We need an unpowered roller table to stand in front of a metal-cutting saw. It's for steel stockholders and fabrication shops who push bar, tube and section in by hand. I expect to sell 150 a year. It has to be 3 m long, because some customers will bolt two end to end, and no more than 1 m wide on the floor. Keep it under 230 kg so a small workshop hoist can set it down. Saw beds run from 730 to 810 mm high, floors can be 10 mm out, and fitters use M12 floor anchors.

Stock weighs up to 250 kg a metre, and a careless crane driver can put 2.5 kN on one spot. That mustn't leave anything bent. Work is up to 550 mm wide and 200 mm tall, and the shortest piece is 1.1 m, which must never tip between rollers. Some people cut mostly short stuff and will want to regroup the rollers themselves with ordinary spanners. One person should move 500 kg with no more than 150 N. Bars of 3 m and longer have to stay in line with the saw's fixed jaw, even when someone shoves them sideways with 400 N. Loading is from the other side, so nothing there may stand above the rolling line. Everything gets wet with coolant and covered in chips.

We're a sheet-metal and welding shop with a bit of turning. The press brake stops at 3 m and there's no money for dies. Material and hours together should stay under 1,500 euros a table.

---

**What the stock does to the table**

I size for about a fifth more than asked: 300 kg/m, 3 kN on one roller and 500 N sideways. The stock leans to one side, in line with the fixed jaw, so one rail can carry nearly all of it. With three pairs of legs 1,400 mm apart, a middle leg then takes 1.25 × 2.94 N/mm × 1,400 mm = 5.1 kN. With its share of the table I call that 6 kN.

**Six rollers, and why 80 mm**

A bar always rests on two rollers if it is twice the pitch long. Five rollers at 600 mm would need 1.2 m of stock. Six at 500 mm need 1.0 m, which covers the 1.1 m piece. The end rollers stand 250 mm from the table's ends, so the pitch carries on across two joined tables.

Plain bushes are cheap, but at a friction of 0.15 on 25 mm journals, 500 kg needs 0.15 × 4,905 N × 12.5/40 = 230 N, over the 150 N allowed. Ball bearings it is. A UCP 205 pillow block is a catalogue part with seals, a grease nipple and a self-aligning insert, so no housing has to be machined.

The block settles the roller's diameter. Its housing rises 34.5 mm above the axis, so a 60 mm roller would run below it. At 80 mm the rolling line clears the housings by 5.5 mm, and the loading side stays open.

A light 50 × 1.5 mm conveyor roller would see 167 MPa from 2.5 kN at mid-span, with only a thin wall under a dropped corner. Solid 80 mm bars would weigh 6 × 26 = 156 kg. I use 80 × 5 mm tube in S355, 660 mm long: 3 kN at the middle gives 540 Nm on 20.8 cm³, or 26 MPa. Two welded discs join it to a 30 mm through shaft. The journals are turned to 25 mm after welding, true to the tube, so weld pull doesn't become run-out. With the load beside the guides, the journal's root sees 2.87 kN × 21.5 mm on 1.53 cm³, or 40 MPa.

**Rails that let the rollers move**

Customers must be able to regroup rollers. Drilled channel iron fixes the positions. Slotted aluminium profile would do the job, but it spends the 1,500 euros on something we can fold ourselves. So each rail is two folded halves in 3 mm S235, spot-welded web to web, with a nut channel above and below. The rail is 110 mm deep and 44 mm wide, and 3,000 mm just fits the brake.

The worst load is 2.87 kN on a roller near mid-span: 2.87 kN × 650 × 750/1,400 mm = 1.0 kNm on about 21 cm³, or 48 MPa.

Tapped bars, 30 × 10 × 140 mm, slide in the 38 mm wide channels. They are too long to turn, and they grip 9 mm under each lip. One pattern takes the two bolts of a pillow block. The other has three threads and serves legs, guide carriers and stops alike.

Four folded cross members hold the rails 720 mm apart. All have 14 × 28 mm slots, 460 mm apart, which on the outer two take M12 bolts to the next table.

**Keeping bars in line without a fence**

A fixed fence would rub, and that friction comes out of the 150 N. Upright rollers turn with the stock. With only two, at the table's ends, a 3 m bar would leave the rear one almost at once. Three stand at 1,380 mm pitch, so a middle one takes over.

Each is a 65 mm tube, 250 mm long, on two sealed 6006 bearings and a fixed spindle. It starts 5.5 mm below the rolling line and ends 244.5 mm above it. A push of 500 N at its top puts 500 N × 246 mm = 123 Nm on the 30 mm journal's root, or 46 MPa.

Standing the spindle on one rail alone would twist that rail. Instead a 50 mm square tube crosses to the other rail clear of the carrying rollers, 18.5 mm below the rolling line. At the spindle's hole it has about 3.1 cm³ left, so 144 Nm gives 46 MPa.

A turned cap holds the tube down and roofs its mouth. It seats on the spindle and leaves 0.5 mm over the upper inner ring, so its screw loads no balls.

Between the guides stand four fixed stops for bars that roll, 4.5 mm behind the guides' faces. Each is a piece of the cross members' channel, welded upright on the same foot as a carrier's. It ends 111.5 mm above the rolling line, higher than the middle of a 200 mm round. A push of 500 N at its top puts 90 Nm on 1.26 cm³, or 72 MPa. A stop needn't hold a bar in line, so it can stand on one rail alone.

**Legs that match any saw bed**

Telescopic legs with pin holes set height in steps, too coarse for lining up with a saw bed. A bare M16 levelling stud is fine enough, but nothing braces the legs lengthwise, and that is the way stock is pushed. A stud's core has a second moment of about 1,600 mm⁴. An 8 mm plate 70 mm wide, with its slot, has about 228,000 mm⁴ that way.

So each foot has an upright slotted slider, clamped to the post by two M10 bolts, and an M16 jack screw that carries the weight. Under 6 kN the screw sees 38 MPa. It lifts 2 mm a turn, and its thread locks itself. The slot's ends stop the travel at 40 mm down and 70 mm up. A fork over a thick washer on the screw's head keeps the foot captive.

Posts are 80 × 40 × 3 mm tube with the 80 mm side along the table. A 50 mm square tie joins each pair. The foot plate reaches outward, so its 14 mm anchor hole is clear of the clamp for drilling.

**What 150 a year asks of the shapes**

Nothing justifies a die. Rails, cross members and stops are laser-cut and folded, most flat plates laser-cut, and posts, ties and carriers sawn from stock tube. Threads in weldments are tapped after welding where the seam is close. Frames are powder coated. Feet, clamp plates and nuts are zinc plated, so that only one face is painted where a foot slides on its post or a nut in its rail. Only shafts, spindles, guide tubes and caps go to the lathe. Pillow blocks, ball bearings, washers, screws and bolts are bought.

**Order of assembly**

1. Weld rails, legs, feet, cross members, carriers, stops and rollers; turn the journals; coat.
2. Fit jacks and feet to the legs.
3. Screw the cross members between the rails.
4. Feed all the nuts in from the rail ends, park the eight spare ones with a bolt each, then screw on the legs.
5. Push pillow blocks on the rollers, lay them on the rails, square them, bolt down and lock the set screws.
6. Screw on the carriers and stops, then add guide tubes with their bearings, and caps.
7. Grease, level and anchor on site.

**Check against the brief**

- Length 3 m: met, 3,000 mm. Joining two: met, by the end slots. The outer cross members lie flush with the rails' ends; only 4 mm further in, they would stand 8 mm apart and the bolts would need packing.
- Floor width 1 m: met, 900 mm over the feet.
- Mass under 230 kg: met as modelled, 206 kg; open with the parts still to be added.
- Beds 730 to 810 mm, floor 10 mm out: met, 716.5 to 826.5 mm.
- M12 anchors: met, a 14 mm hole in each foot.
- 250 kg/m: met in the jack, at 38 MPa, and in the rail's bending, both sized for 300. The rail's sloping walls over the middle legs are to be tested.
- 2.5 kN on one spot: met in bending of roller, journal and rail, at most 48 MPa under 3 kN. The rail's lips and sloping walls under the pillow blocks, and denting of the tube by a dropped corner, are to be tested.
- Work 550 mm wide, 200 mm tall: met, 657.5 mm from guide face to roller end and 244.5 mm of guide.
- 1.1 m stock: met, 1.0 m at the pitch as set. At the saw, its first support must lie within 550 − 250 = 300 mm of the table's end; the buyer has to be asked for that distance.
- Regrouping: met, four bolts a roller. Blocks can close up to their own 140 mm length, but can't pass a carrier or a stop. Any gap this opens beyond 550 mm would tip a 1.1 m piece, and six rollers alone leave hardly any room to group. So two more come loose in the box, with their pillow blocks and bolts. Their nuts are already in both halves of the rails, since the end carriers' nuts shut the channels. Four rollers can then stand 250, 400, 710 and 860 mm from the saw's end, with the next still at 1,250 mm and no stop moved.
- 150 N for 500 kg: to be tested with the extra rollers and second guide rollers on, since seal drag decides it.
- 400 N sideways: met between two guides; at 500 N the worst section worked out is a fixed stop's root, at 72 MPa, and next the foot slider at full height, 250 N × 177 mm up to the lower clamp bolt on 0.63 cm³, or 70 MPa. The rail's web under a stop, two 3 mm sheets that take 500 N × 219 mm = 110 Nm, has still to be worked out.
- 3 m bars in line: met for a shove toward the guides, between two of them; missed against one the other way, or on a free tail, where only the vice holds. So each guide carrier must get a second upright roller, set to the bar's free side and dropped below the rolling line for loading. It must be slimmer than the 65 mm guides, to pass between a carrier and the next carrying roller; the strength of both rollers, the carriers and the feet under a tail shove has to be worked out. Pieces under 1.38 m, and the tail of a longer bar once it is past the middle guide, touch one guide at most and rely on the vice.
- Open loading side: met, the housings end 5.5 mm below the rolling line. The price is that loose round bar must be chocked. A chock can be forgotten, and a 1.1 m piece would also roll out through the 1,380 − 65 = 1,315 mm between two guides. So the fixed stops stand there, with at most 500 mm from one to the next or to a guide. How far a rolling bar's blow twists the rail under them, and what it does to the lips, is to be tested. Holding loose bar on the loading side is missed. It needs folding stops at most 550 mm apart, which spring up unless held below the rolling line, and are let go before the slings come off; their hinge, spring and strength have to be worked out.
- Coolant and chips: sealed bearings throughout; life to be tested. Chips can fall through the 12 mm mouths of the upper channels and jam the nuts, so the open lengths need cover strips. Bare rollers need wiping with oil.
- 1,500 euros: not costed; material and hours must be added up before release, with the missing parts in. Folded rails, stock tube and catalogue bearings serve it.

Other trade-offs: the six feet are set one by one, with the table empty. At the lowest setting the post comes within 5 mm of the fork, so hands stay on the spanner. Screws that clamp powder coat need tightening again after the first week. Nothing brakes the rollers, so the saw's vice must hold the stock. Before it's clamped it can run off the infeed end, which needs a folding stop too.

The model that follows doesn't yet have the folding stops, second guide rollers or cover strips. They must add less than 24 kg. The two loose rollers, at 12 kg each, aren't drawn and must stay off while the table is lifted. The cost of all four is open. No table should be sold until the folding stops and second guide rollers are in.

design.py (build123d, millimetres) builds the pieces and their assembly, and ends with product, the parts list, where each made piece names the folder of its shop programs. Its other words: bodies: what moves as one, the first standing still; joins: how the copies of a body hold; joints: a tree, each at 0 in the pose drawn; after: joints that move first; holds_by: the pair that keeps a setting, or hand, or load; stops: copies that meet at the end of a range; couples: gears, screws, belts and cables; order: each copy with the way it comes from, and how far; show: about six seconds of the product at work; comes_out: pulls right out; carries: the load of its use; yearly: how many are made in a year; spec: the ratings, loads, sizes and flows of such a product; tolerances: datums, sizes and fits that matter, by piece.

FILE: design.py
"""Saw infeed roller table: six carrying rollers, three guide rollers, six legs on jacked feet."""
from math import cos, radians, sin, tan

from build123d import *


# Stock and fasteners
SHEET, BEND_R = 3, 3
PLATE, THICK_PLATE = 8, 10
BOX_WALL, BOX_R = 3, 6
FIT_UP, ROUND_FIT = 0.5, 0.2  # room a side for what is welded into a section, and into a round hole
M10, M10_LEAD, M10_CLEAR, M10_AF, M10_HEAD = 10, 1.5, 11, 16, 6.4
CAP_SCREW_L, CAP_SCREW_HEAD, CAP_SCREW_KEY = 30, 16, 8
WASHER_D, WASHER_BORE, WASHER_T = 20, 10.5, 2

# Rails: two folded halves, spot-welded web to web, with a nut channel above and below
LENGTH, RAIL_X, RAIL_TOP = 3000, 360, 680
RAIL_W, RAIL_H, RAIL_MOUTH, RAIL_SIDE, RAIL_SLOPE = 44, 110, 12, 20, 30
WEB_SLOT_L, WEB_SLOT_PITCH, WEB_SLOTS = 24, 200, 15
RAIL_Z, RAIL_BOTTOM = RAIL_TOP - RAIL_H / 2, RAIL_TOP - RAIL_H
NUT_W, NUT_L, NUT_R = 30, 140, 2  # bars too long to turn in the channel

# Cross members
CROSS_H, CROSS_FLANGE, CROSS_BOLT, CROSS_INSET = 40, 30, 16, 16  # the outer two lie flush with the rails' ends
CROSS_SLOT_L, CROSS_SLOT_W, CROSS_SLOT_PITCH = 28, 14, 460
CROSS_L = 2 * (RAIL_X - SHEET)
CROSS_Y = (CROSS_INSET, LENGTH / 3, 2 * LENGTH / 3, LENGTH - CROSS_INSET)

# Legs
LEG_INSET = 100
LEG_Y = (LEG_INSET, LENGTH / 2, LENGTH - LEG_INSET)
POST_W, POST_D, POST_Z = 40, 80, 80
POST_L = RAIL_BOTTOM - PLATE - POST_Z
TIE, TIE_Z, TIE_L = 50, 172, 2 * RAIL_X - POST_W
VENT_D = 6  # lets the tie breathe into the post
HEAD_W, HEAD_L, HEAD_PITCH, PLATE_R = 50, 140, 110, 4

# Feet
FOOT_L, FOOT_W, FOOT_R, FOOT_OUT = 120, 80, 10, 30
ANCHOR_D, ANCHOR_X = 14, 40  # for an M12 floor anchor
SLIDER_W, SLIDER_H = 70, 212
FORK_L, FORK_W, FORK_GAP, FORK_PLAY = 34, 50, 20, 1.4  # welded on a setting block
LOWER, RAISE = 40, 70  # height travel each way
CLAMP_Z, CLAMP_PITCH, CLAMP_BOLT_L = 121, 28, 30
CLAMP_W, CLAMP_H = 34, 64
JACK_D, JACK_L, JACK_AF, JACK_HEAD, JACK_LEAD = 16, 150, 24, 10, 2
JACK_IN = 5  # inward of the post's middle, so that a spanner swings clear of the slider
JACK_PLATE_W, JACK_PLATE_T = 65, 16
JACK_PLATE_X, JACK_PLATE_L = JACK_IN + BOX_WALL - POST_W / 2, POST_W - 2 * (BOX_WALL + FIT_UP)
JACK_WASHER_D, JACK_WASHER_BORE, JACK_WASHER_T = 30, 17.5, 8  # DIN 7989: it lies on the head, over the thread's run-out
FORK_Z = PLATE + JACK_HEAD + JACK_WASHER_T + FORK_PLAY
NUT_PLATE_W, NUT_PLATE_H = 66, 48
PLUG_D, PLUG_PITCH = 11, 48  # plug welds of the nut plate, dressed flush behind the slider

# Carrying rollers
ROLLERS, ROLLER_PITCH = 6, 500
ROLLER_Y = [LENGTH / 2 + (i - (ROLLERS - 1) / 2) * ROLLER_PITCH for i in range(ROLLERS)]
ROLLER_D, ROLLER_L, DISC_PROUD = 80, 660, 4
ROLLER_WALL = 5
SHAFT_D, SHAFT_L, SHAFT_CHAMFER = 25, 752, 1
SHAFT_BAR, SHAFT_BODY_L, SHAFT_FILLET = 30, 677, 1  # the unturned bar between the journals
DISC_VENT_D, DISC_VENT_X = 3, 25

# Pillow block UCP205 (ISO 3228) with its UC205 insert (ISO 9628)
BLOCK_L, BLOCK_W, BLOCK_AXIS, BLOCK_H, BLOCK_FOOT = 140, 38, 36.5, 71, 16
BLOCK_PITCH, BLOCK_SLOT_L, BLOCK_SLOT_W, BLOCK_BOLT_L = 105, 19, 13, 35
BLOCK_RING_W, BLOCK_MOUTH, BLOCK_FLARE, BLOCK_ROUND, BLOCK_RELIEF = 23, 49, 10, 2, (50, 4)
INSERT_D, INSERT_W, INNER_D, INNER_W, INNER_OUT = 52, 17, 34, 34.1, 14.3
SET_SCREW, SET_SCREW_LEAD, SET_SCREW_X, SET_SCREW_ANGLES = 6, 0.75, 14.8, (-60, 60)
NIPPLE_D, NIPPLE_L, NIPPLE_ANGLE = 6.5, 11, 55
ROLLER_Z = RAIL_TOP + BLOCK_AXIS

# Guide carriers
GUIDE_INSET = 120
GUIDE_Y = (GUIDE_INSET, LENGTH / 2, LENGTH - GUIDE_INSET)
CARRIER, CARRIER_OUT, CARRIER_NOSE_OUT, CARRIER_NOSE, CARRIER_MITRE = 50, 24, 18, 15, 45
CARRIER_FOOT_W, CARRIER_FOOT_L, CARRIER_FOOT_IN, CARRIER_PITCH = 60, 110, 8, 80
CARRIER_PAD = 36
CARRIER_Z = RAIL_TOP + PLATE

# Guide rollers, each on two sealed 6006 bearings (ISO 15): outer rings pressed to their shoulders, inner rings free to slide
GUIDE_D, GUIDE_L, GUIDE_CHAMFER, SPINDLE_D, SHOULDER = 65, 250, 1.5, 35, 67
GUIDE_WALL, SEAT_LEAD = 8, 0.5
BEARING_BORE, BEARING_D, BEARING_W, BEARING_INNER, BALL_D, RING_GAP = 30, 55, 13, 38, 7, 0.1
SEAT_SINK, WAIST_D, JOURNAL_L, SPINDLE_CHAMFER, WELD_CHAMFER = 4, 29.5, 16, 1, 2
SPINDLE_SEAT, SPINDLE_THREAD, SPINDLE_DRILL, M10_CORE = 35.2, 24, 30, 8.5
CAP_D, CAP_TOP, CAP_H, CAP_RIM = 64, 26, 9, 1
CAP_HUB, CAP_GAP = 35, 1
SEAT_D = BEARING_D - 0.02  # within N7, since the outer rings turn
JOURNAL_D = BEARING_BORE - 0.01  # a sliding fit
END_PLAY = 0.5  # between the cap and the upper inner ring, so that the screw loads neither bearing
BEARING_Z = CARRIER_Z + SHOULDER
GUIDE_Z = BEARING_Z - SEAT_SINK
SEAT_DEPTH = SEAT_SINK + BEARING_W
TOP_BEARING_Z = GUIDE_Z + GUIDE_L - SEAT_DEPTH
CAP_Z, CAP_LIFT = TOP_BEARING_Z + BEARING_W + END_PLAY, SEAT_SINK - END_PLAY + CAP_GAP
SPINDLE_L = CAP_Z - CARRIER_Z

# Fixed stops between the guides: the cross members' channel, upright on a carrier's foot, its face behind the guides'
STOP_Y, STOP_L, STOP_IN = (580, 1080, 1920, 2420), 180, 12

# Spare slot nuts for two more rollers, parked in both halves of the rails
SPARE_Y, PARK_BOLT_L = (400, 900, 2100, 2600), 20

# A frame nut takes a head plate at its outer holes, a carrier's foot at the last two, or a carrier's pad at the inner one
FRAME_NUT_HOLES = [(0, -HEAD_PITCH / 2), (0, HEAD_PITCH / 2 - CARRIER_PITCH), (0, HEAD_PITCH / 2)]

# Middle lines of the folded sections
LIP_Z, SIDE_X, KNEE_Z = (RAIL_H - SHEET) / 2, (RAIL_W - SHEET) / 2, RAIL_H / 2 - RAIL_SIDE
WEB_Z = KNEE_Z - (SIDE_X - SHEET / 2) * tan(radians(RAIL_SLOPE))
RAIL_HEAD = [(SHEET / 2, WEB_Z), (SIDE_X, KNEE_Z), (SIDE_X, LIP_Z), (RAIL_MOUTH / 2, LIP_Z)]
RAIL_LINE = [(x, -z) for x, z in reversed(RAIL_HEAD)] + RAIL_HEAD
CROSS_HEAD = [(SHEET / 2 - CROSS_BOLT, (CROSS_H - SHEET) / 2), (CROSS_FLANGE - CROSS_BOLT, (CROSS_H - SHEET) / 2)]
CROSS_LINE = [(y, -z) for y, z in reversed(CROSS_HEAD)] + CROSS_HEAD

UP, DOWN = (Align.CENTER, Align.CENTER, Align.MIN), (Align.CENTER, Align.CENTER, Align.MAX)


def folded_section(line):
    with BuildSketch() as section:
        with BuildLine():
            FilletPolyline(*line, radius=BEND_R + SHEET / 2)
        trace(line_width=SHEET)
    return section.sketch


def box_section(width, height):
    with BuildSketch() as section:
        RectangleRounded(width, height, BOX_R)
        RectangleRounded(width - 2 * BOX_WALL, height - 2 * BOX_WALL, BOX_R - BOX_WALL, mode=Mode.SUBTRACT)
    return section.sketch


def flat_plate(width, length, thickness, corner, hole, places=((0, 0),)):
    with BuildPart() as plate:
        with BuildSketch():
            RectangleRounded(width, length, corner)
        extrude(amount=thickness)
        with Locations(*places):
            Hole(hole / 2)
    return plate.part


def pair(pitch, x=0):
    return [(x, -pitch / 2), (x, pitch / 2)]


def ring(outside, bore, height):
    with BuildPart() as part:
        Cylinder(outside / 2, height, align=UP)
        Hole(bore / 2)
    return part.part


def make_rail_half():
    with BuildPart() as rail:
        with BuildSketch(Plane.XZ):
            add(folded_section(RAIL_LINE))
        extrude(amount=LENGTH / 2, both=True)
        with BuildSketch(Plane.YZ):
            with GridLocations(WEB_SLOT_PITCH, 0, WEB_SLOTS, 1):
                SlotOverall(WEB_SLOT_L, M10_CLEAR)
            with Locations(*[(y - LENGTH / 2, 0) for y in CROSS_Y]):
                Circle(M10_CLEAR / 2)
        extrude(amount=SHEET, mode=Mode.SUBTRACT)
    return rail.part


def make_slot_nut():  # takes both bolts of a UCP205; with its ends under the block's, the holes are in line
    return flat_plate(NUT_W, NUT_L, THICK_PLATE, NUT_R, M10, pair(BLOCK_PITCH))


def make_frame_nut():
    return flat_plate(NUT_W, NUT_L, THICK_PLATE, NUT_R, M10, FRAME_NUT_HOLES)


def make_cross_member():
    with BuildPart() as member:
        with BuildSketch(Plane.YZ):
            add(folded_section(CROSS_LINE))
        extrude(amount=CROSS_L / 2, both=True)
        with BuildSketch(Plane.XZ):
            with GridLocations(CROSS_SLOT_PITCH, 0, 2, 1):
                SlotOverall(CROSS_SLOT_L, CROSS_SLOT_W)
        extrude(amount=CROSS_BOLT, mode=Mode.SUBTRACT)
    return member.part


def make_cross_end():  # tapped plate in each end of a cross member
    return flat_plate(CROSS_H - 2 * (SHEET + FIT_UP), 2 * (CROSS_BOLT - SHEET), THICK_PLATE, PLATE_R, M10)


def make_post():  # the foot lies on its +x face
    with BuildPart() as post:
        with BuildSketch():
            add(box_section(POST_W, POST_D))
        extrude(amount=POST_L)
        with BuildSketch(Plane.YZ):
            with Locations((0, CLAMP_Z - POST_Z)):
                with Locations(*pair(CLAMP_PITCH)):
                    Circle(M10_CLEAR / 2)
                with GridLocations(PLUG_PITCH, 0, 2, 1):
                    Circle(PLUG_D / 2)
        extrude(amount=POST_W / 2, mode=Mode.SUBTRACT)
        with BuildSketch(Plane.YZ):
            with Locations((0, TIE_Z - POST_Z)):
                Circle(VENT_D / 2)
        extrude(amount=-POST_W / 2, mode=Mode.SUBTRACT)
    return post.part


def make_leg_tie():
    with BuildPart() as tie:
        with BuildSketch(Plane.YZ):
            add(box_section(TIE, TIE))
        extrude(amount=TIE_L / 2, both=True)
    return tie.part


def make_head_plate():
    return flat_plate(HEAD_W, HEAD_L, PLATE, PLATE_R, M10_CLEAR, pair(HEAD_PITCH))


def make_jack_plate():  # the jack screw's nut, in the mouth of the post, which drains past its ends
    with BuildPart() as plate:
        with Locations((JACK_PLATE_X, 0)):
            Box(JACK_PLATE_L, JACK_PLATE_W, JACK_PLATE_T, align=(Align.MIN, Align.CENTER, Align.MIN))
        Hole(JACK_D / 2)
    return plate.part


def make_nut_plate():  # takes the clamp bolts behind the post's wall
    return flat_plate(NUT_PLATE_W, NUT_PLATE_H, THICK_PLATE, PLATE_R, M10, pair(CLAMP_PITCH))


def make_foot_plate():
    return flat_plate(FOOT_L, FOOT_W, PLATE, FOOT_R, ANCHOR_D, [(ANCHOR_X, 0)])


def make_foot_slider():  # the ends of its slot stop the height travel
    with BuildPart() as slider:
        with BuildSketch() as outline:
            Rectangle(SLIDER_W, SLIDER_H, align=(Align.CENTER, Align.MIN))
            fillet(outline.vertices().group_by(Axis.Y)[-1], PLATE_R / 2)
            with Locations((0, CLAMP_Z - PLATE + (RAISE - LOWER) / 2)):
                SlotOverall(CLAMP_PITCH + RAISE + LOWER + M10, M10_CLEAR, rotation=90, mode=Mode.SUBTRACT)
        extrude(amount=PLATE)
    return slider.part


def make_foot_fork():  # straddles the jack screw over its washer, so that the jack also draws the foot in
    with BuildPart() as fork:
        with BuildSketch() as outline:
            with Locations(((POST_W - FORK_L) / 2, 0)):
                Rectangle(FORK_L, FORK_W)
            with Locations((-JACK_IN - FORK_L / 2, 0)):
                SlotCenterToCenter(FORK_L, FORK_GAP, mode=Mode.SUBTRACT)
            fillet(outline.vertices().group_by(Axis.X)[0], PLATE_R)
        extrude(amount=PLATE)
    return fork.part


def make_clamp_plate():
    return flat_plate(CLAMP_W, CLAMP_H, PLATE, PLATE_R, M10_CLEAR, pair(CLAMP_PITCH))


def make_roller_tube():
    return ring(ROLLER_D, ROLLER_D - 2 * ROLLER_WALL, ROLLER_L)


def make_roller_disc():  # the vent is shut with a spot of weld once the roller has cooled
    with BuildPart() as disc:
        add(ring(ROLLER_D - 2 * (ROLLER_WALL + ROUND_FIT), SHAFT_BAR + 2 * ROUND_FIT, THICK_PLATE))
        with Locations((DISC_VENT_X, 0)):
            Hole(DISC_VENT_D / 2)
    return disc.part


def make_roller_shaft():  # the journals for the UC205 inserts are turned after welding, true to the tube's outside
    with BuildPart() as shaft:
        Cylinder(SHAFT_D / 2, SHAFT_L)
        chamfer(shaft.edges().filter_by(GeomType.CIRCLE), SHAFT_CHAMFER)
        Cylinder(SHAFT_BAR / 2, SHAFT_BODY_L)
        fillet(shaft.edges(Select.NEW).filter_by(GeomType.CIRCLE), SHAFT_FILLET)
    return shaft.part


def make_guide_carrier():  # the sloped end lets a key reach the screw inside
    nose = RAIL_X + CARRIER_NOSE_OUT
    slope = (CARRIER - CARRIER_NOSE) * tan(radians(CARRIER_MITRE))
    with BuildPart() as carrier:
        with BuildSketch(Plane.YZ.offset(-RAIL_X - CARRIER_OUT)):
            with Locations((0, CARRIER / 2)):
                add(box_section(CARRIER, CARRIER))
        extrude(amount=RAIL_X + CARRIER_OUT + nose)
        with BuildSketch(Plane.XZ):
            Polygon((nose, CARRIER_NOSE), (nose, CARRIER), (nose - slope, CARRIER), align=None)
        extrude(amount=CARRIER / 2, both=True, mode=Mode.SUBTRACT)
        with Locations((-RAIL_X, 0)):
            Hole(SPINDLE_SEAT / 2)
        with Locations((RAIL_X, 0)):
            Hole(M10_CLEAR / 2)
    return carrier.part


def make_carrier_foot():
    return flat_plate(CARRIER_FOOT_W, CARRIER_FOOT_L, PLATE, PLATE_R, M10_CLEAR, pair(CARRIER_PITCH, -CARRIER_FOOT_IN))


def make_carrier_pad():
    return flat_plate(CARRIER_PAD, CARRIER_PAD, PLATE, PLATE_R, M10_CLEAR)


def make_stop_post():  # open at the back, so that it drains
    with BuildPart() as post:
        with BuildSketch():
            add(folded_section(CROSS_LINE))
        extrude(amount=STOP_L)
    return post.part


def make_guide_spindle():  # the waist lets the lower bearing pass to its journal
    foot, journal, waist, c = SPINDLE_D / 2, JOURNAL_D / 2, WAIST_D / 2, SPINDLE_CHAMFER
    low, high = SHOULDER + JOURNAL_L, SPINDLE_L - JOURNAL_L
    with BuildPart() as spindle:
        with BuildSketch(Plane.XZ):
            Polygon((0, 0), (foot - WELD_CHAMFER, 0), (foot, WELD_CHAMFER), (foot, SHOULDER), (journal, SHOULDER),
                    (journal, low), (waist, low + c), (waist, high - c), (journal, high), (journal, SPINDLE_L - c),
                    (journal - c, SPINDLE_L), (0, SPINDLE_L), align=None)
        revolve(axis=Axis.Z)
        with Locations((0, 0, SPINDLE_L)):
            CounterBoreHole(M10_CORE / 2, M10 / 2, SPINDLE_THREAD, SPINDLE_DRILL)
    return spindle.part


def make_guide_tube():
    with BuildPart() as tube:
        Cylinder(GUIDE_D / 2, GUIDE_L, align=UP)
        chamfer(tube.edges().filter_by(GeomType.CIRCLE), GUIDE_CHAMFER)
        with Locations(Pos(0, 0, GUIDE_L), Rot(180, 0, 0)):
            CounterBoreHole(GUIDE_D / 2 - GUIDE_WALL, SEAT_D / 2, SEAT_DEPTH)
            Cone(SEAT_D / 2, SEAT_D / 2 + SEAT_LEAD, SEAT_LEAD, align=DOWN, mode=Mode.SUBTRACT)
    return tube.part


def make_bearing_inner():  # with its row of balls
    with BuildPart() as inner:
        add(ring(BEARING_INNER, BEARING_BORE, BEARING_W))
        with Locations((0, 0, BEARING_W / 2)):
            Torus((BEARING_BORE + BEARING_D) / 4, BALL_D / 2)
    return inner.part


def make_bearing_outer():  # with its seals
    with BuildPart() as outer:
        add(ring(BEARING_D, BEARING_INNER + RING_GAP, BEARING_W))
        with Locations((0, 0, BEARING_W / 2)):
            Torus((BEARING_BORE + BEARING_D) / 4, (BALL_D + RING_GAP) / 2, mode=Mode.SUBTRACT)
    return outer.part


def make_guide_cap():  # seats on the spindle's end and roofs the tube's mouth; its rim drips onto the outer chamfer
    hub, rim = CAP_HUB / 2, CAP_D / 2
    with BuildPart() as cap:
        with BuildSketch(Plane.XZ):
            Polygon((0, 0), (hub, 0), (hub, CAP_LIFT), (rim, CAP_LIFT), (rim, CAP_LIFT + CAP_RIM),
                    (CAP_TOP / 2, CAP_H), (0, CAP_H), align=None)
        revolve(axis=Axis.Z)
        Hole(M10_CLEAR / 2)
    return cap.part


def make_pillow_block():  # origin on the bearing's centre, axis along x; fitted with the nipple toward the table's middle
    crown = BLOCK_H - BLOCK_AXIS
    with BuildPart() as block:
        with BuildSketch(Plane.YZ):
            with BuildLine():
                arc = CenterArc((0, 0), crown, BLOCK_FLARE, 180 - 2 * BLOCK_FLARE)
                root = crown / cos(radians(BLOCK_FLARE)) + BLOCK_AXIS * tan(radians(BLOCK_FLARE))
                Polyline(arc @ 1, (-root, -BLOCK_AXIS), (root, -BLOCK_AXIS), arc @ 0)
            make_face()
        extrude(amount=BLOCK_RING_W / 2, both=True)
        fillet(block.edges().filter_by(Plane.YZ).filter_by(Axis.Y, reverse=True), BLOCK_ROUND)
        with BuildSketch(Plane.XY.offset(-BLOCK_AXIS)):
            RectangleRounded(BLOCK_W, BLOCK_L, PLATE_R)
            with Locations(*pair(BLOCK_PITCH)):
                SlotOverall(BLOCK_SLOT_L, BLOCK_SLOT_W, rotation=90, mode=Mode.SUBTRACT)
        extrude(amount=BLOCK_FOOT)
        with Locations((0, 0, -BLOCK_AXIS)):
            Box(BLOCK_W, *BLOCK_RELIEF, align=UP, mode=Mode.SUBTRACT)
        with Locations(Rot(-NIPPLE_ANGLE, 0, 0)):
            Cylinder(NIPPLE_D / 2, crown + NIPPLE_L, align=UP)
        Cylinder(BLOCK_MOUTH / 2, BLOCK_W, rotation=(0, 90, 0), mode=Mode.SUBTRACT)
        Sphere(INSERT_D / 2, rotation=(0, 90, 0), mode=Mode.SUBTRACT)
    return block.part


def make_insert_outer_ring():  # with its seals and flingers
    with BuildPart() as outer:
        Sphere(INSERT_D / 2)
        Cylinder(INSERT_D, INSERT_W, mode=Mode.INTERSECT)
        Hole((INNER_D + RING_GAP) / 2)
    return outer.part


def make_insert_inner_ring():  # its long side, with the set screws, points to +x
    with BuildPart() as inner:
        with BuildSketch(Plane.YZ.offset(-INNER_OUT)):
            Circle(INNER_D / 2)
            Circle(SHAFT_D / 2, mode=Mode.SUBTRACT)
        extrude(amount=INNER_W)
        with Locations(*[Pos(SET_SCREW_X, 0, 0) * Rot(a, 0, 0) for a in SET_SCREW_ANGLES]):
            Cylinder(SET_SCREW / 2, INNER_D, align=UP, mode=Mode.SUBTRACT)
    return inner.part


def make_set_screw():
    with BuildPart() as screw:
        Cylinder(SET_SCREW / 2, SET_SCREW, align=DOWN)
        with BuildSketch():
            RegularPolygon(SET_SCREW / 4, 6, major_radius=False)
        extrude(amount=-SET_SCREW / 3, mode=Mode.SUBTRACT)
    return screw.part


def make_cap_screw():
    with BuildPart() as screw:
        Cylinder(CAP_SCREW_HEAD / 2, M10, align=UP)
        Cylinder(M10 / 2, CAP_SCREW_L, align=DOWN)
        with BuildSketch(Plane.XY.offset(M10)):
            RegularPolygon(CAP_SCREW_KEY / 2, 6, major_radius=False)
        extrude(amount=-M10 / 2, mode=Mode.SUBTRACT)
    return screw.part


def make_hex_bolt(length, thread=M10, flats=M10_AF, head=M10_HEAD):
    with BuildPart() as bolt:
        with BuildSketch():
            RegularPolygon(flats / 2, 6, major_radius=False)
        extrude(amount=head)
        Cylinder(thread / 2, length, align=DOWN)
    return bolt.part


def inward(place):
    """The place, turned so that its +y points to the table's middle."""
    return place * Rot(0, 0, 180 * (place.position.Y > LENGTH / 2))


# Places. Copies count from the near end, the guide side first.
HALF_TURN, FLIP, ALONG_X, UPRIGHT = Rot(0, 0, 180), Rot(180, 0, 0), Rot(0, 90, 0), Plane.YZ.location
SIDES = [HALF_TURN * Pos(RAIL_X, 0, 0), Pos(RAIL_X, 0, 0)]  # on a rail's centre line, +x outward
LEGS = [Pos(0, y, 0) * side for y in LEG_Y for side in SIDES]
JACKS = [leg * Pos(-JACK_IN, 0, 0) for leg in LEGS]
CROSS_ENDS = [Pos(0, y, RAIL_Z) * side * ALONG_X for y in CROSS_Y for side in SIDES]
AXLES = [Pos(0, y, ROLLER_Z) * ALONG_X for y in ROLLER_Y]
BLOCKS = [Pos(x, y, ROLLER_Z) for y in ROLLER_Y for x in (-RAIL_X, RAIL_X)]
INSERTS = [Pos(0, y, ROLLER_Z) * side * HALF_TURN for y in ROLLER_Y for side in SIDES]
GUIDES = [Pos(-RAIL_X, y, 0) for y in GUIDE_Y]
STOPS = [Pos(-RAIL_X, y, 0) for y in STOP_Y]
SPARES = [Pos(x, y, ROLLER_Z) for y in SPARE_Y for x in (-RAIL_X, RAIL_X)]  # where a further pillow block would sit
GUIDE_BEARINGS = [g * Pos(0, 0, z) for g in GUIDES for z in (BEARING_Z, TOP_BEARING_Z)]

# Bolt places on the rails' lips, +z out of the channel, and the seats of their washers
LEG_BOLTS = [leg * Pos(x, y, RAIL_BOTTOM) * FLIP for leg in LEGS for x, y in pair(HEAD_PITCH)]
CARRIER_BOLTS = [guide * Pos(x, y, RAIL_TOP) for guide in GUIDES + STOPS for x, y in pair(CARRIER_PITCH)]
PAD_BOLTS = [Pos(RAIL_X, y, RAIL_TOP) for y in GUIDE_Y]
BLOCK_BOLTS = [block * Pos(x, y, -BLOCK_AXIS) for block in BLOCKS for x, y in pair(BLOCK_PITCH)]
FRAME_NUTS = [*[leg * Pos(0, 0, RAIL_BOTTOM) * FLIP for leg in LEGS],
              *[inward(guide) * Pos(0, (CARRIER_PITCH - HEAD_PITCH) / 2, RAIL_TOP) for guide in GUIDES + STOPS],
              *[inward(pad) * HALF_TURN * Pos(0, CARRIER_PITCH - HEAD_PITCH / 2) for pad in PAD_BOLTS]]
SCREW_SEATS = [*[p * Pos(0, 0, SHEET) for p in CROSS_ENDS], *[p * Pos(0, 0, PLATE) for p in LEG_BOLTS + CARRIER_BOLTS],
               *[p * Pos(0, 0, PLATE + BOX_WALL) for p in PAD_BOLTS]]
BOLT_SEATS = [p * Pos(0, 0, BLOCK_FOOT) for p in BLOCK_BOLTS]
CLAMPS = [leg * Pos(POST_W / 2 + PLATE, 0, CLAMP_Z) * UPRIGHT for leg in LEGS]
CLAMP_BOLTS = [p * Pos(x, y, PLATE) for p in CLAMPS for x, y in pair(CLAMP_PITCH)]

if __name__ == "__main__":
    rail_half, slot_nut, cross_member, cross_end = make_rail_half(), make_slot_nut(), make_cross_member(), make_cross_end()
    post, leg_tie, head_plate, frame_nut = make_post(), make_leg_tie(), make_head_plate(), make_frame_nut()
    jack_plate, nut_plate, clamp_plate = make_jack_plate(), make_nut_plate(), make_clamp_plate()
    foot_plate, foot_slider, foot_fork = make_foot_plate(), make_foot_slider(), make_foot_fork()
    roller_tube, roller_disc, roller_shaft = make_roller_tube(), make_roller_disc(), make_roller_shaft()
    pillow_block, outer_ring, inner_ring = make_pillow_block(), make_insert_outer_ring(), make_insert_inner_ring()
    carrier, carrier_foot, carrier_pad = make_guide_carrier(), make_carrier_foot(), make_carrier_pad()
    spindle, guide_tube, guide_cap = make_guide_spindle(), make_guide_tube(), make_guide_cap()
    bearing_inner, bearing_outer = make_bearing_inner(), make_bearing_outer()
    cap_screw, set_screw, washer = make_cap_screw(), make_set_screw(), ring(WASHER_D, WASHER_BORE, WASHER_T)
    block_bolt, clamp_bolt = make_hex_bolt(BLOCK_BOLT_L), make_hex_bolt(CLAMP_BOLT_L)
    park_bolt, stop_post = make_hex_bolt(PARK_BOLT_L), make_stop_post()
    jack_screw, jack_washer = make_hex_bolt(JACK_L, JACK_D, JACK_AF, JACK_HEAD), ring(JACK_WASHER_D, JACK_WASHER_BORE, JACK_WASHER_T)

    assembly = Compound(children=[
        *[Pos(x, LENGTH / 2, RAIL_Z) * Rot(0, 0, a) * rail_half for x in (-RAIL_X, RAIL_X) for a in (180, 0)],  # Rail half
        *[inward(Pos(0, y, RAIL_Z)) * cross_member for y in CROSS_Y],  # Cross member
        *[p * Pos(0, 0, -SHEET - THICK_PLATE) * cross_end for p in CROSS_ENDS],  # Cross end
        *[p * Pos(0, 0, POST_Z) * post for p in LEGS],  # Post
        *[Pos(0, y, TIE_Z) * leg_tie for y in LEG_Y],  # Leg tie
        *[p * Pos(0, 0, RAIL_BOTTOM - PLATE) * head_plate for p in LEGS],  # Head plate
        *[p * Pos(0, 0, POST_Z + JACK_PLATE_T) * FLIP * jack_plate for p in JACKS],  # Jack plate
        *[p * Pos(POST_W / 2 - BOX_WALL - THICK_PLATE, 0, CLAMP_Z) * UPRIGHT * nut_plate for p in LEGS],  # Nut plate
        *[p * Pos(FOOT_OUT, 0, 0) * foot_plate for p in LEGS],  # Foot plate
        *[p * Pos(POST_W / 2, 0, PLATE) * UPRIGHT * foot_slider for p in LEGS],  # Foot slider
        *[p * Pos(0, 0, FORK_Z) * foot_fork for p in LEGS],  # Foot fork
        *[p * Pos(0, 0, PLATE + JACK_HEAD) * FLIP * jack_screw for p in JACKS],  # Jack screw
        *[p * Pos(0, 0, PLATE + JACK_HEAD) * jack_washer for p in JACKS],  # Jack washer
        *[p * clamp_plate for p in CLAMPS],  # Clamp plate
        *[p * clamp_bolt for p in CLAMP_BOLTS],  # Clamp bolt
        *[p * Pos(0, 0, -ROLLER_L / 2) * roller_tube for p in AXLES],  # Roller tube
        *[p * Rot(a, 0, 0) * Pos(0, 0, -ROLLER_L / 2 - DISC_PROUD) * roller_disc for p in AXLES for a in (0, 180)],  # Roller disc
        *[p * roller_shaft for p in AXLES],  # Roller shaft
        *[inward(p) * pillow_block for p in BLOCKS],  # Pillow block
        *[p * ALONG_X * outer_ring for p in BLOCKS],  # Insert outer ring
        *[p * inner_ring for p in INSERTS],  # Insert inner ring
        *[p * Rot(a, 0, 0) * Pos(SET_SCREW_X, 0, SHAFT_D / 2 + SET_SCREW) * set_screw for p in INSERTS for a in SET_SCREW_ANGLES],  # Set screw
        *[p * Pos(0, 0, WASHER_T) * block_bolt for p in BOLT_SEATS],  # Block bolt
        *[p * Pos(0, BLOCK_PITCH / 2, -BLOCK_AXIS) * park_bolt for p in SPARES],  # Parking bolt
        *[Pos(0, y, CARRIER_Z) * carrier for y in GUIDE_Y],  # Guide carrier
        *[p * Pos(CARRIER_FOOT_IN, 0, RAIL_TOP) * carrier_foot for p in GUIDES + STOPS],  # Carrier foot
        *[p * carrier_pad for p in PAD_BOLTS],  # Carrier pad
        *[p * Pos(STOP_IN, 0, CARRIER_Z) * HALF_TURN * stop_post for p in STOPS],  # Stop post
        *[p * Pos(0, 0, CARRIER_Z) * spindle for p in GUIDES],  # Guide spindle
        *[p * Pos(0, 0, GUIDE_Z) * guide_tube for p in GUIDES],  # Guide tube
        *[p * bearing_inner for p in GUIDE_BEARINGS],  # Guide bearing inner
        *[p * bearing_outer for p in GUIDE_BEARINGS],  # Guide bearing outer
        *[p * Pos(0, 0, CAP_Z) * guide_cap for p in GUIDES],  # Guide cap
        *[p * Pos(0, 0, CAP_Z + CAP_H) * cap_screw for p in GUIDES],  # Guide screw
        *[p * Pos(0, 0, WASHER_T) * cap_screw for p in SCREW_SEATS],  # Frame screw
        *[p * washer for p in SCREW_SEATS + BOLT_SEATS],  # Washer
        *[p * Pos(0, 0, -BLOCK_AXIS - SHEET - THICK_PLATE) * slot_nut for p in BLOCKS + SPARES],  # Slot nut
        *[p * Pos(0, 0, -SHEET - THICK_PLATE) * frame_nut for p in FRAME_NUTS],  # Frame nut
    ])


def run(name, first, last, step=1):
    return [f"{name}-{i}" for i in range(first, last + 1, step)]


def two(name, n):
    """The two copies that belong to unit n."""
    return run(name, 2 * n - 1, 2 * n)


def put(copies, way=None, travel=40):
    step = {"put": [copies] if isinstance(copies, str) else copies}
    return step | {"from": way, "travel": travel} if way else step


def group(name, *steps):
    return {"group": name, "steps": list(steps)}


def made(finish, *names, material="mild steel S235"):
    return {n: {"folder": n.lower().replace(" ", "_"), "material": material, "finish": finish} for n in names}


def outward(n):
    return LEFT if n % 2 else RIGHT


def guide_bearing(n):
    return [f"Guide bearing inner-{n}", f"Guide bearing outer-{n}"]


def clamp(n, turn):
    """Both clamp bolts of foot n, backed off by that turn."""
    return {f"clamp {k}": turn for k in (2 * n - 1, 2 * n)}


def screw_down(first, last, way, step=1):
    return [put(run(name, first, last, step), way, 80) for name in ("Washer", "Frame screw")]


LEFT, RIGHT, NEAR, ABOVE, BELOW = [-1, 0, 0], [1, 0, 0], [0, -1, 0], [0, 0, 1], [0, 0, -1]
FRAME_GREY, CARRIER_GREY, MILL_SCALE, YELLOW_ZINC = "#747e85 paint", "#8e99aa paint", "#6b6552 steel", "#cfcba6 zinc steel"
S355, BEARING_STEEL = "structural steel S355", "bearing steel 100Cr6"
UCP, SEALED_6006 = "pillow block bearing UCP205", "sealed ball bearing 6006-2RS"
EACH_CROSS, EACH_LEG, EACH_FOOT, EACH_ROLLER, EACH_GUIDE, EACH_STOP = (
    range(1, len(p) + 1) for p in (CROSS_Y, LEG_Y, LEGS, ROLLER_Y, GUIDE_Y, STOP_Y))
FIRST_LEG_SCREW = len(CROSS_ENDS) + 1
FIRST_CARRIER_SCREW = FIRST_LEG_SCREW + len(LEG_BOLTS)
SET_SCREW_WAYS = [[0, -sin(radians(a)), cos(radians(a))] for a in SET_SCREW_ANGLES]
JACK_TURN = 360 / JACK_LEAD  # degrees for a millimetre of height
SLACKEN, UNSCREW = 180, 8 * 360  # degrees that free a clamp bolt, and that take it out
FEED = {f"roller {n}": 720 for n in EACH_ROLLER} | {f"guide {n}": -round(720 * ROLLER_D / GUIDE_D) for n in EACH_GUIDE}

product = {
    "name": "Saw infeed roller table",
    "yearly": 150,
    "pieces": {
        **made(FRAME_GREY, "Rail half", "Cross member", "Cross end", "Post", "Leg tie", "Head plate", "Jack plate", "Nut plate"),
        **made(CARRIER_GREY, "Guide carrier", "Carrier foot", "Carrier pad", "Stop post"),
        **made(CARRIER_GREY, "Guide spindle", material=S355),
        **made(YELLOW_ZINC, "Foot plate", "Foot slider", "Foot fork"),
        **made("zinc steel", "Slot nut", "Frame nut", "Clamp plate"),
        **made("zinc steel", "Guide tube", material=S355),
        **made("zinc steel", "Guide cap", material="free-cutting steel 11SMnPb30"),
        **made(MILL_SCALE, "Roller tube", material=S355),
        **made(MILL_SCALE, "Roller disc"),
        **made("steel", "Roller shaft", material=S355),
        "Pillow block": {"bought": UCP, "finish": CARRIER_GREY, "material": "cast iron", "grams": 600},
        "Insert outer ring": {"bought": UCP, "finish": "blackened steel", "material": BEARING_STEEL, "grams": 100},
        "Insert inner ring": {"bought": UCP, "finish": "steel", "material": BEARING_STEEL, "grams": 100, "threads": [
            {"male": False, "d": SET_SCREW, "pitch": SET_SCREW_LEAD, "from": [SET_SCREW_X, y * SHAFT_D / 2, z * SHAFT_D / 2],
             "to": [SET_SCREW_X, y * INNER_D / 2, z * INNER_D / 2]} for _, y, z in SET_SCREW_WAYS]},
        "Set screw": {"bought": UCP, "finish": "blackened steel", "material": "alloy steel 42CrMo4", "grams": 1, "threads": [
            {"male": True, "d": SET_SCREW, "pitch": SET_SCREW_LEAD, "from": [0, 0, 0], "to": [0, 0, -SET_SCREW]}]},  # comes in the insert
        "Guide bearing inner": {"bought": SEALED_6006, "finish": "steel", "material": BEARING_STEEL, "grams": 40},
        "Guide bearing outer": {"bought": SEALED_6006, "finish": "steel", "material": BEARING_STEEL, "grams": 80},
        "Jack screw": {"bought": f"ISO4017 M{JACK_D}x{JACK_L}", "finish": YELLOW_ZINC},
        "Jack washer": {"bought": f"thick washer DIN 7989-2 M{JACK_D}", "finish": "zinc steel", "material": "mild steel S235", "grams": 29},
        "Clamp bolt": {"bought": f"ISO4017 M10x{CLAMP_BOLT_L}", "finish": "zinc steel"},
        "Block bolt": {"bought": f"ISO4017 M10x{BLOCK_BOLT_L}", "finish": "zinc steel"},
        "Parking bolt": {"bought": f"ISO4017 M10x{PARK_BOLT_L}", "finish": "zinc steel"},
        "Frame screw": {"bought": f"ISO4762 M10x{CAP_SCREW_L}", "finish": "blackened steel"},
        "Guide screw": {"bought": f"ISO4762 M10x{CAP_SCREW_L}", "finish": "zinc steel"},
        "Washer": {"bought": "ISO7089 M10", "finish": "zinc steel"},
    },
    "bodies": {
        # Legs, rollers and carriers slide along the rails when their nuts are slack; here they are tight
        "frame": run("Rail half", 1, 4),  # with all that is not listed below
        **{f"roller {n}": [f"Roller tube-{n}", f"Roller shaft-{n}", *two("Roller disc", n), *two("Insert inner ring", n),
                           *run("Set screw", 4 * n - 3, 4 * n)] for n in EACH_ROLLER},
        **{f"guide {n}": [f"Guide tube-{n}", *two("Guide bearing outer", n)] for n in EACH_GUIDE},
        **{f"foot {n}": [f"Foot plate-{n}", f"Foot slider-{n}", f"Foot fork-{n}"] for n in EACH_FOOT},
        **{f"jack {n}": [f"Jack screw-{n}", f"Jack washer-{n}"] for n in EACH_FOOT},
        **{f"clamp {k}": [f"Clamp bolt-{k}"] for k in range(1, len(CLAMP_BOLTS) + 1)},
    },
    "joins": [
        *[[*two("Rail half", n), "weld"] for n in (1, 2)],  # 9 mm spot welds at 50 pitch, staggered about the slots; all other welds are MAG
        *[[end, f"Cross member-{n}", "weld"] for n in EACH_CROSS for end in two("Cross end", n)],
        *[[side, f"Leg tie-{n}", "weld"] for n in EACH_LEG for side in two("Post", n)],
        # The nut plate is drawn to the wall by two bolts and plug-welded from outside; the jack plate is butt-welded along its long edges
        *[[f"{a}-{n}", f"{b}-{n}", "weld"] for n in EACH_FOOT for a, b in (
            ("Head plate", "Post"), ("Jack plate", "Post"), ("Nut plate", "Post"),
            ("Foot slider", "Foot plate"), ("Foot fork", "Foot slider"))],
        # The discs are tacked square and at their stand-out in a jig, then welded all round
        *[[disc, f"{name}-{n}", "weld"] for n in EACH_ROLLER for disc in two("Roller disc", n) for name in ("Roller tube", "Roller shaft")],
        *[[f"{name}-{n}", f"Guide carrier-{n}", "weld"] for n in EACH_GUIDE for name in ("Guide spindle", "Carrier foot", "Carrier pad")],
        *[[f"Stop post-{n}", f"Carrier foot-{len(GUIDES) + n}", "weld"] for n in EACH_STOP],
        *[[outer, f"Guide tube-{n}", "press"] for n in EACH_GUIDE for outer in two("Guide bearing outer", n)],
    ],
    "joints": [
        *[{"name": f"roller {n}", "type": "hinge", "on": "frame", "moves": f"roller {n}", "at": [0, y, ROLLER_Z], "axis": RIGHT}
          for n, y in zip(EACH_ROLLER, ROLLER_Y)],
        *[{"name": f"guide {n}", "type": "hinge", "on": "frame", "moves": f"guide {n}", "at": [-RAIL_X, y, GUIDE_Z], "axis": ABOVE}
          for n, y in zip(EACH_GUIDE, GUIDE_Y)],
        # Each foot is set by itself: its two bolts are slackened, its jack is turned with a spanner, and the bolts are tightened.
        # The fitter goes round the six, a turn at a time. Heights count from the frame, which a foot lifts as it goes out.
        *[{"name": f"clamp {k}", "type": "screw", "on": "frame", "moves": f"clamp {k}", "at": list(p.position),
           "axis": outward((k + 1) // 2), "pitch": M10_LEAD, "range": [0, UNSCREW], "comes_out": True}
          for k, p in enumerate(CLAMP_BOLTS, 1)],
        *[{"name": f"height {n}", "type": "slide", "on": "frame", "moves": f"foot {n}", "at": list(p.position), "axis": BELOW,
           "range": [-LOWER, RAISE], "after": clamp(n, SLACKEN), "holds_by": [f"Clamp plate-{n}", f"Foot slider-{n}"]}
          for n, p in zip(EACH_FOOT, CLAMPS)],
        *[{"name": f"jack {n}", "type": "hinge", "on": f"foot {n}", "moves": f"jack {n}", "at": list(p.position), "axis": BELOW,
           "range": [-LOWER * JACK_TURN, RAISE * JACK_TURN], "after": clamp(n, SLACKEN)} for n, p in zip(EACH_FOOT, JACKS)],
    ],
    "couples": [{"follows": f"height {n}", "drive": f"jack {n}", "ratio": 1 / JACK_TURN, "between": [f"Jack plate-{n}", f"Jack screw-{n}"]}
                for n in EACH_FOOT],
    "stops": [{"joint": f"height {n}", "at": at, "between": [f"Foot slider-{n}", bolt]}
              for n in EACH_FOOT for at, bolt in zip((-LOWER, RAISE), two("Clamp bolt", n))],
    "order": [
        # Weldments, which are then coated or plated; the rollers have their journals turned and are oiled
        *[group(f"rail {n}", put(f"Rail half-{2 * n - 1}"), put(f"Rail half-{2 * n}", RIGHT)) for n in (1, 2)],
        *[group(f"cross {n}", put(f"Cross member-{n}"), *[put(f"Cross end-{k}", outward(k)) for k in (2 * n - 1, 2 * n)])
          for n in EACH_CROSS],
        *[group(f"foot {n}", put(f"Foot slider-{n}"), put(f"Foot plate-{n}", BELOW), put(f"Foot fork-{n}", outward(n + 1)))
          for n in EACH_FOOT],
        *[group(f"carrier {n}", put(f"Guide carrier-{n}"), put(f"Guide spindle-{n}", ABOVE, 60),
                put([f"Carrier foot-{n}", f"Carrier pad-{n}"], BELOW)) for n in EACH_GUIDE],
        *[group(f"stop {n}", put(f"Carrier foot-{len(GUIDES) + n}"), put(f"Stop post-{n}", ABOVE)) for n in EACH_STOP],
        *[group(f"leg {n}", put(f"Leg tie-{n}"), *[step for k in (2 * n - 1, 2 * n) for step in (
            put(f"Post-{k}", outward(k)), put(f"Head plate-{k}", ABOVE), put(f"Nut plate-{k}", BELOW, 80),
            put(f"Jack plate-{k}", BELOW))]) for n in EACH_LEG],
        *[group(f"roller {n}", put(f"Roller shaft-{n}"), put(f"Roller disc-{2 * n - 1}", LEFT, 60),
                put(f"Roller tube-{n}", RIGHT, SHAFT_L), put(f"Roller disc-{2 * n}", RIGHT, 60)) for n in EACH_ROLLER],
        # Units
        *[group(f"jack {n}", put(f"Jack screw-{n}"), put(f"Jack washer-{n}", ABOVE, JACK_L)) for n in EACH_FOOT],
        *[group(f"stand {n}", put(f"@leg {n}"), *[put(f"@jack {k}", BELOW, JACK_L) for k in (2 * n - 1, 2 * n)], *[
            put(copies, outward(k)) for k in (2 * n - 1, 2 * n) for copies in (f"@foot {k}", f"Clamp plate-{k}", two("Clamp bolt", k))])
          for n in EACH_LEG],
        *[group(f"roller unit {n}", put(f"@roller {n}"), *[
            put([f"Pillow block-{k}", f"Insert outer ring-{k}", f"Insert inner ring-{k}", *two("Set screw", k)], outward(k))
            for k in (2 * n - 1, 2 * n)]) for n in EACH_ROLLER],
        *[group(f"guide {n}", put(f"Guide tube-{n}"), put(guide_bearing(2 * n - 1), BELOW), put(guide_bearing(2 * n), ABOVE))
          for n in EACH_GUIDE],
        group("bed", put("@rail 1"), *[put(f"@cross {n}", RIGHT) for n in EACH_CROSS], *screw_down(1, len(CROSS_ENDS), LEFT, 2),
              put("@rail 2", RIGHT), *screw_down(2, len(CROSS_ENDS), RIGHT, 2),
              put(run("Slot nut", 1, len(BLOCKS + SPARES)) + run("Frame nut", 1, len(FRAME_NUTS)), NEAR, LENGTH),  # fed in one by one
              put(run("Parking bolt", 1, len(SPARES)), ABOVE)),
        # The table, with the bed on trestles until its stands are screwed on
        put("@bed"),
        *[put(f"@stand {n}", BELOW) for n in EACH_LEG],
        *screw_down(FIRST_LEG_SCREW, FIRST_CARRIER_SCREW - 1, BELOW),
        *[put(f"@roller unit {n}", ABOVE) for n in EACH_ROLLER],
        put(run("Washer", len(SCREW_SEATS) + 1, len(SCREW_SEATS + BOLT_SEATS)), ABOVE, 60),
        put(run("Block bolt", 1, len(BOLT_SEATS)), ABOVE, 90),
        *[put(f"@carrier {n}", ABOVE, 90) for n in EACH_GUIDE],
        *[put(f"@stop {n}", ABOVE, 90) for n in EACH_STOP],
        *screw_down(FIRST_CARRIER_SCREW, len(SCREW_SEATS), ABOVE),
        *[put(f"@guide {n}", ABOVE, SPINDLE_L) for n in EACH_GUIDE],
        put(run("Guide cap", 1, len(GUIDES)), ABOVE),
        put(run("Guide screw", 1, len(GUIDES)), ABOVE),
    ],
    "show": [
        {"move": FEED, "seconds": 4, "steady": True},
        {"move": clamp(1, SLACKEN), "seconds": 0.4},
        {"move": {"jack 1": -LOWER / 4 * JACK_TURN}, "seconds": 0.8},
        {"move": {"jack 1": 0}, "seconds": 0.8},
        {"move": clamp(1, 0), "seconds": 0.4},
    ],
    "carries": [{"on": run("Roller tube", 1, ROLLERS), "newtons": 9000}],  # 300 kg a metre
    "tolerances": {  # bearing fits: 55 N7 in the tube, about 30 g6 on the spindle, 25 h7 on the shaft; the shoulders set the end play
        "Roller shaft": {"features": [{"at": [SHAFT_D / 2, 0, z], "size": "h7"} for z in (-RAIL_X, RAIL_X)]},
        "Guide tube": {"datums": [[SEAT_D / 2 - 1, 0, SEAT_DEPTH]], "features": [
            *[{"at": [SEAT_D / 2, 0, z], "size": [-0.019, 0.011]} for z in (BEARING_W, GUIDE_L - BEARING_W)],
            {"at": [SEAT_D / 2 - 1, 0, GUIDE_L - SEAT_DEPTH], "place": 0.2}]},
        "Guide spindle": {"datums": [[SPINDLE_D / 2 - 1, 0, SHOULDER]], "features": [
            *[{"at": [JOURNAL_D / 2, 0, z], "size": "h6"} for z in (SHOULDER + JOURNAL_L / 2, SPINDLE_L - JOURNAL_L / 2)],
            {"at": [M10, 0, SPINDLE_L], "place": 0.1}]},
    },
    "spec": {
        "size": [2 * (RAIL_X + FOOT_OUT) + FOOT_L, LENGTH, CAP_Z + CAP_H + M10],
        "grams": 206000,
        "mates": [["Pillow block-1", "UCP 205", [-RAIL_X, ROLLER_Y[0], RAIL_TOP], BELOW],
                  ["Rail half-1", "UCP 205 frame", [-RAIL_X, ROLLER_Y[0], RAIL_TOP], ABOVE],
                  ["Guide spindle-1", "shaft seat 6006"], ["Guide tube-1", "housing seat 6006"]],
        "loads": [{"on": "Roller tube-2", "newtons": 3000, "way": BELOW, "at": [0, ROLLER_Y[1], ROLLER_Z + ROLLER_D / 2]},
                  {"on": "Guide tube-1", "newtons": 500, "way": LEFT, "at": [GUIDE_D / 2 - RAIL_X, GUIDE_INSET, GUIDE_Z + GUIDE_L / 2]}],
        "work": [{"drive": "jack 1", "by": "hand", "out": "height 1", "travel": LOWER + RAISE}],  # each foot alike, with a 24 mm spanner
    },
}
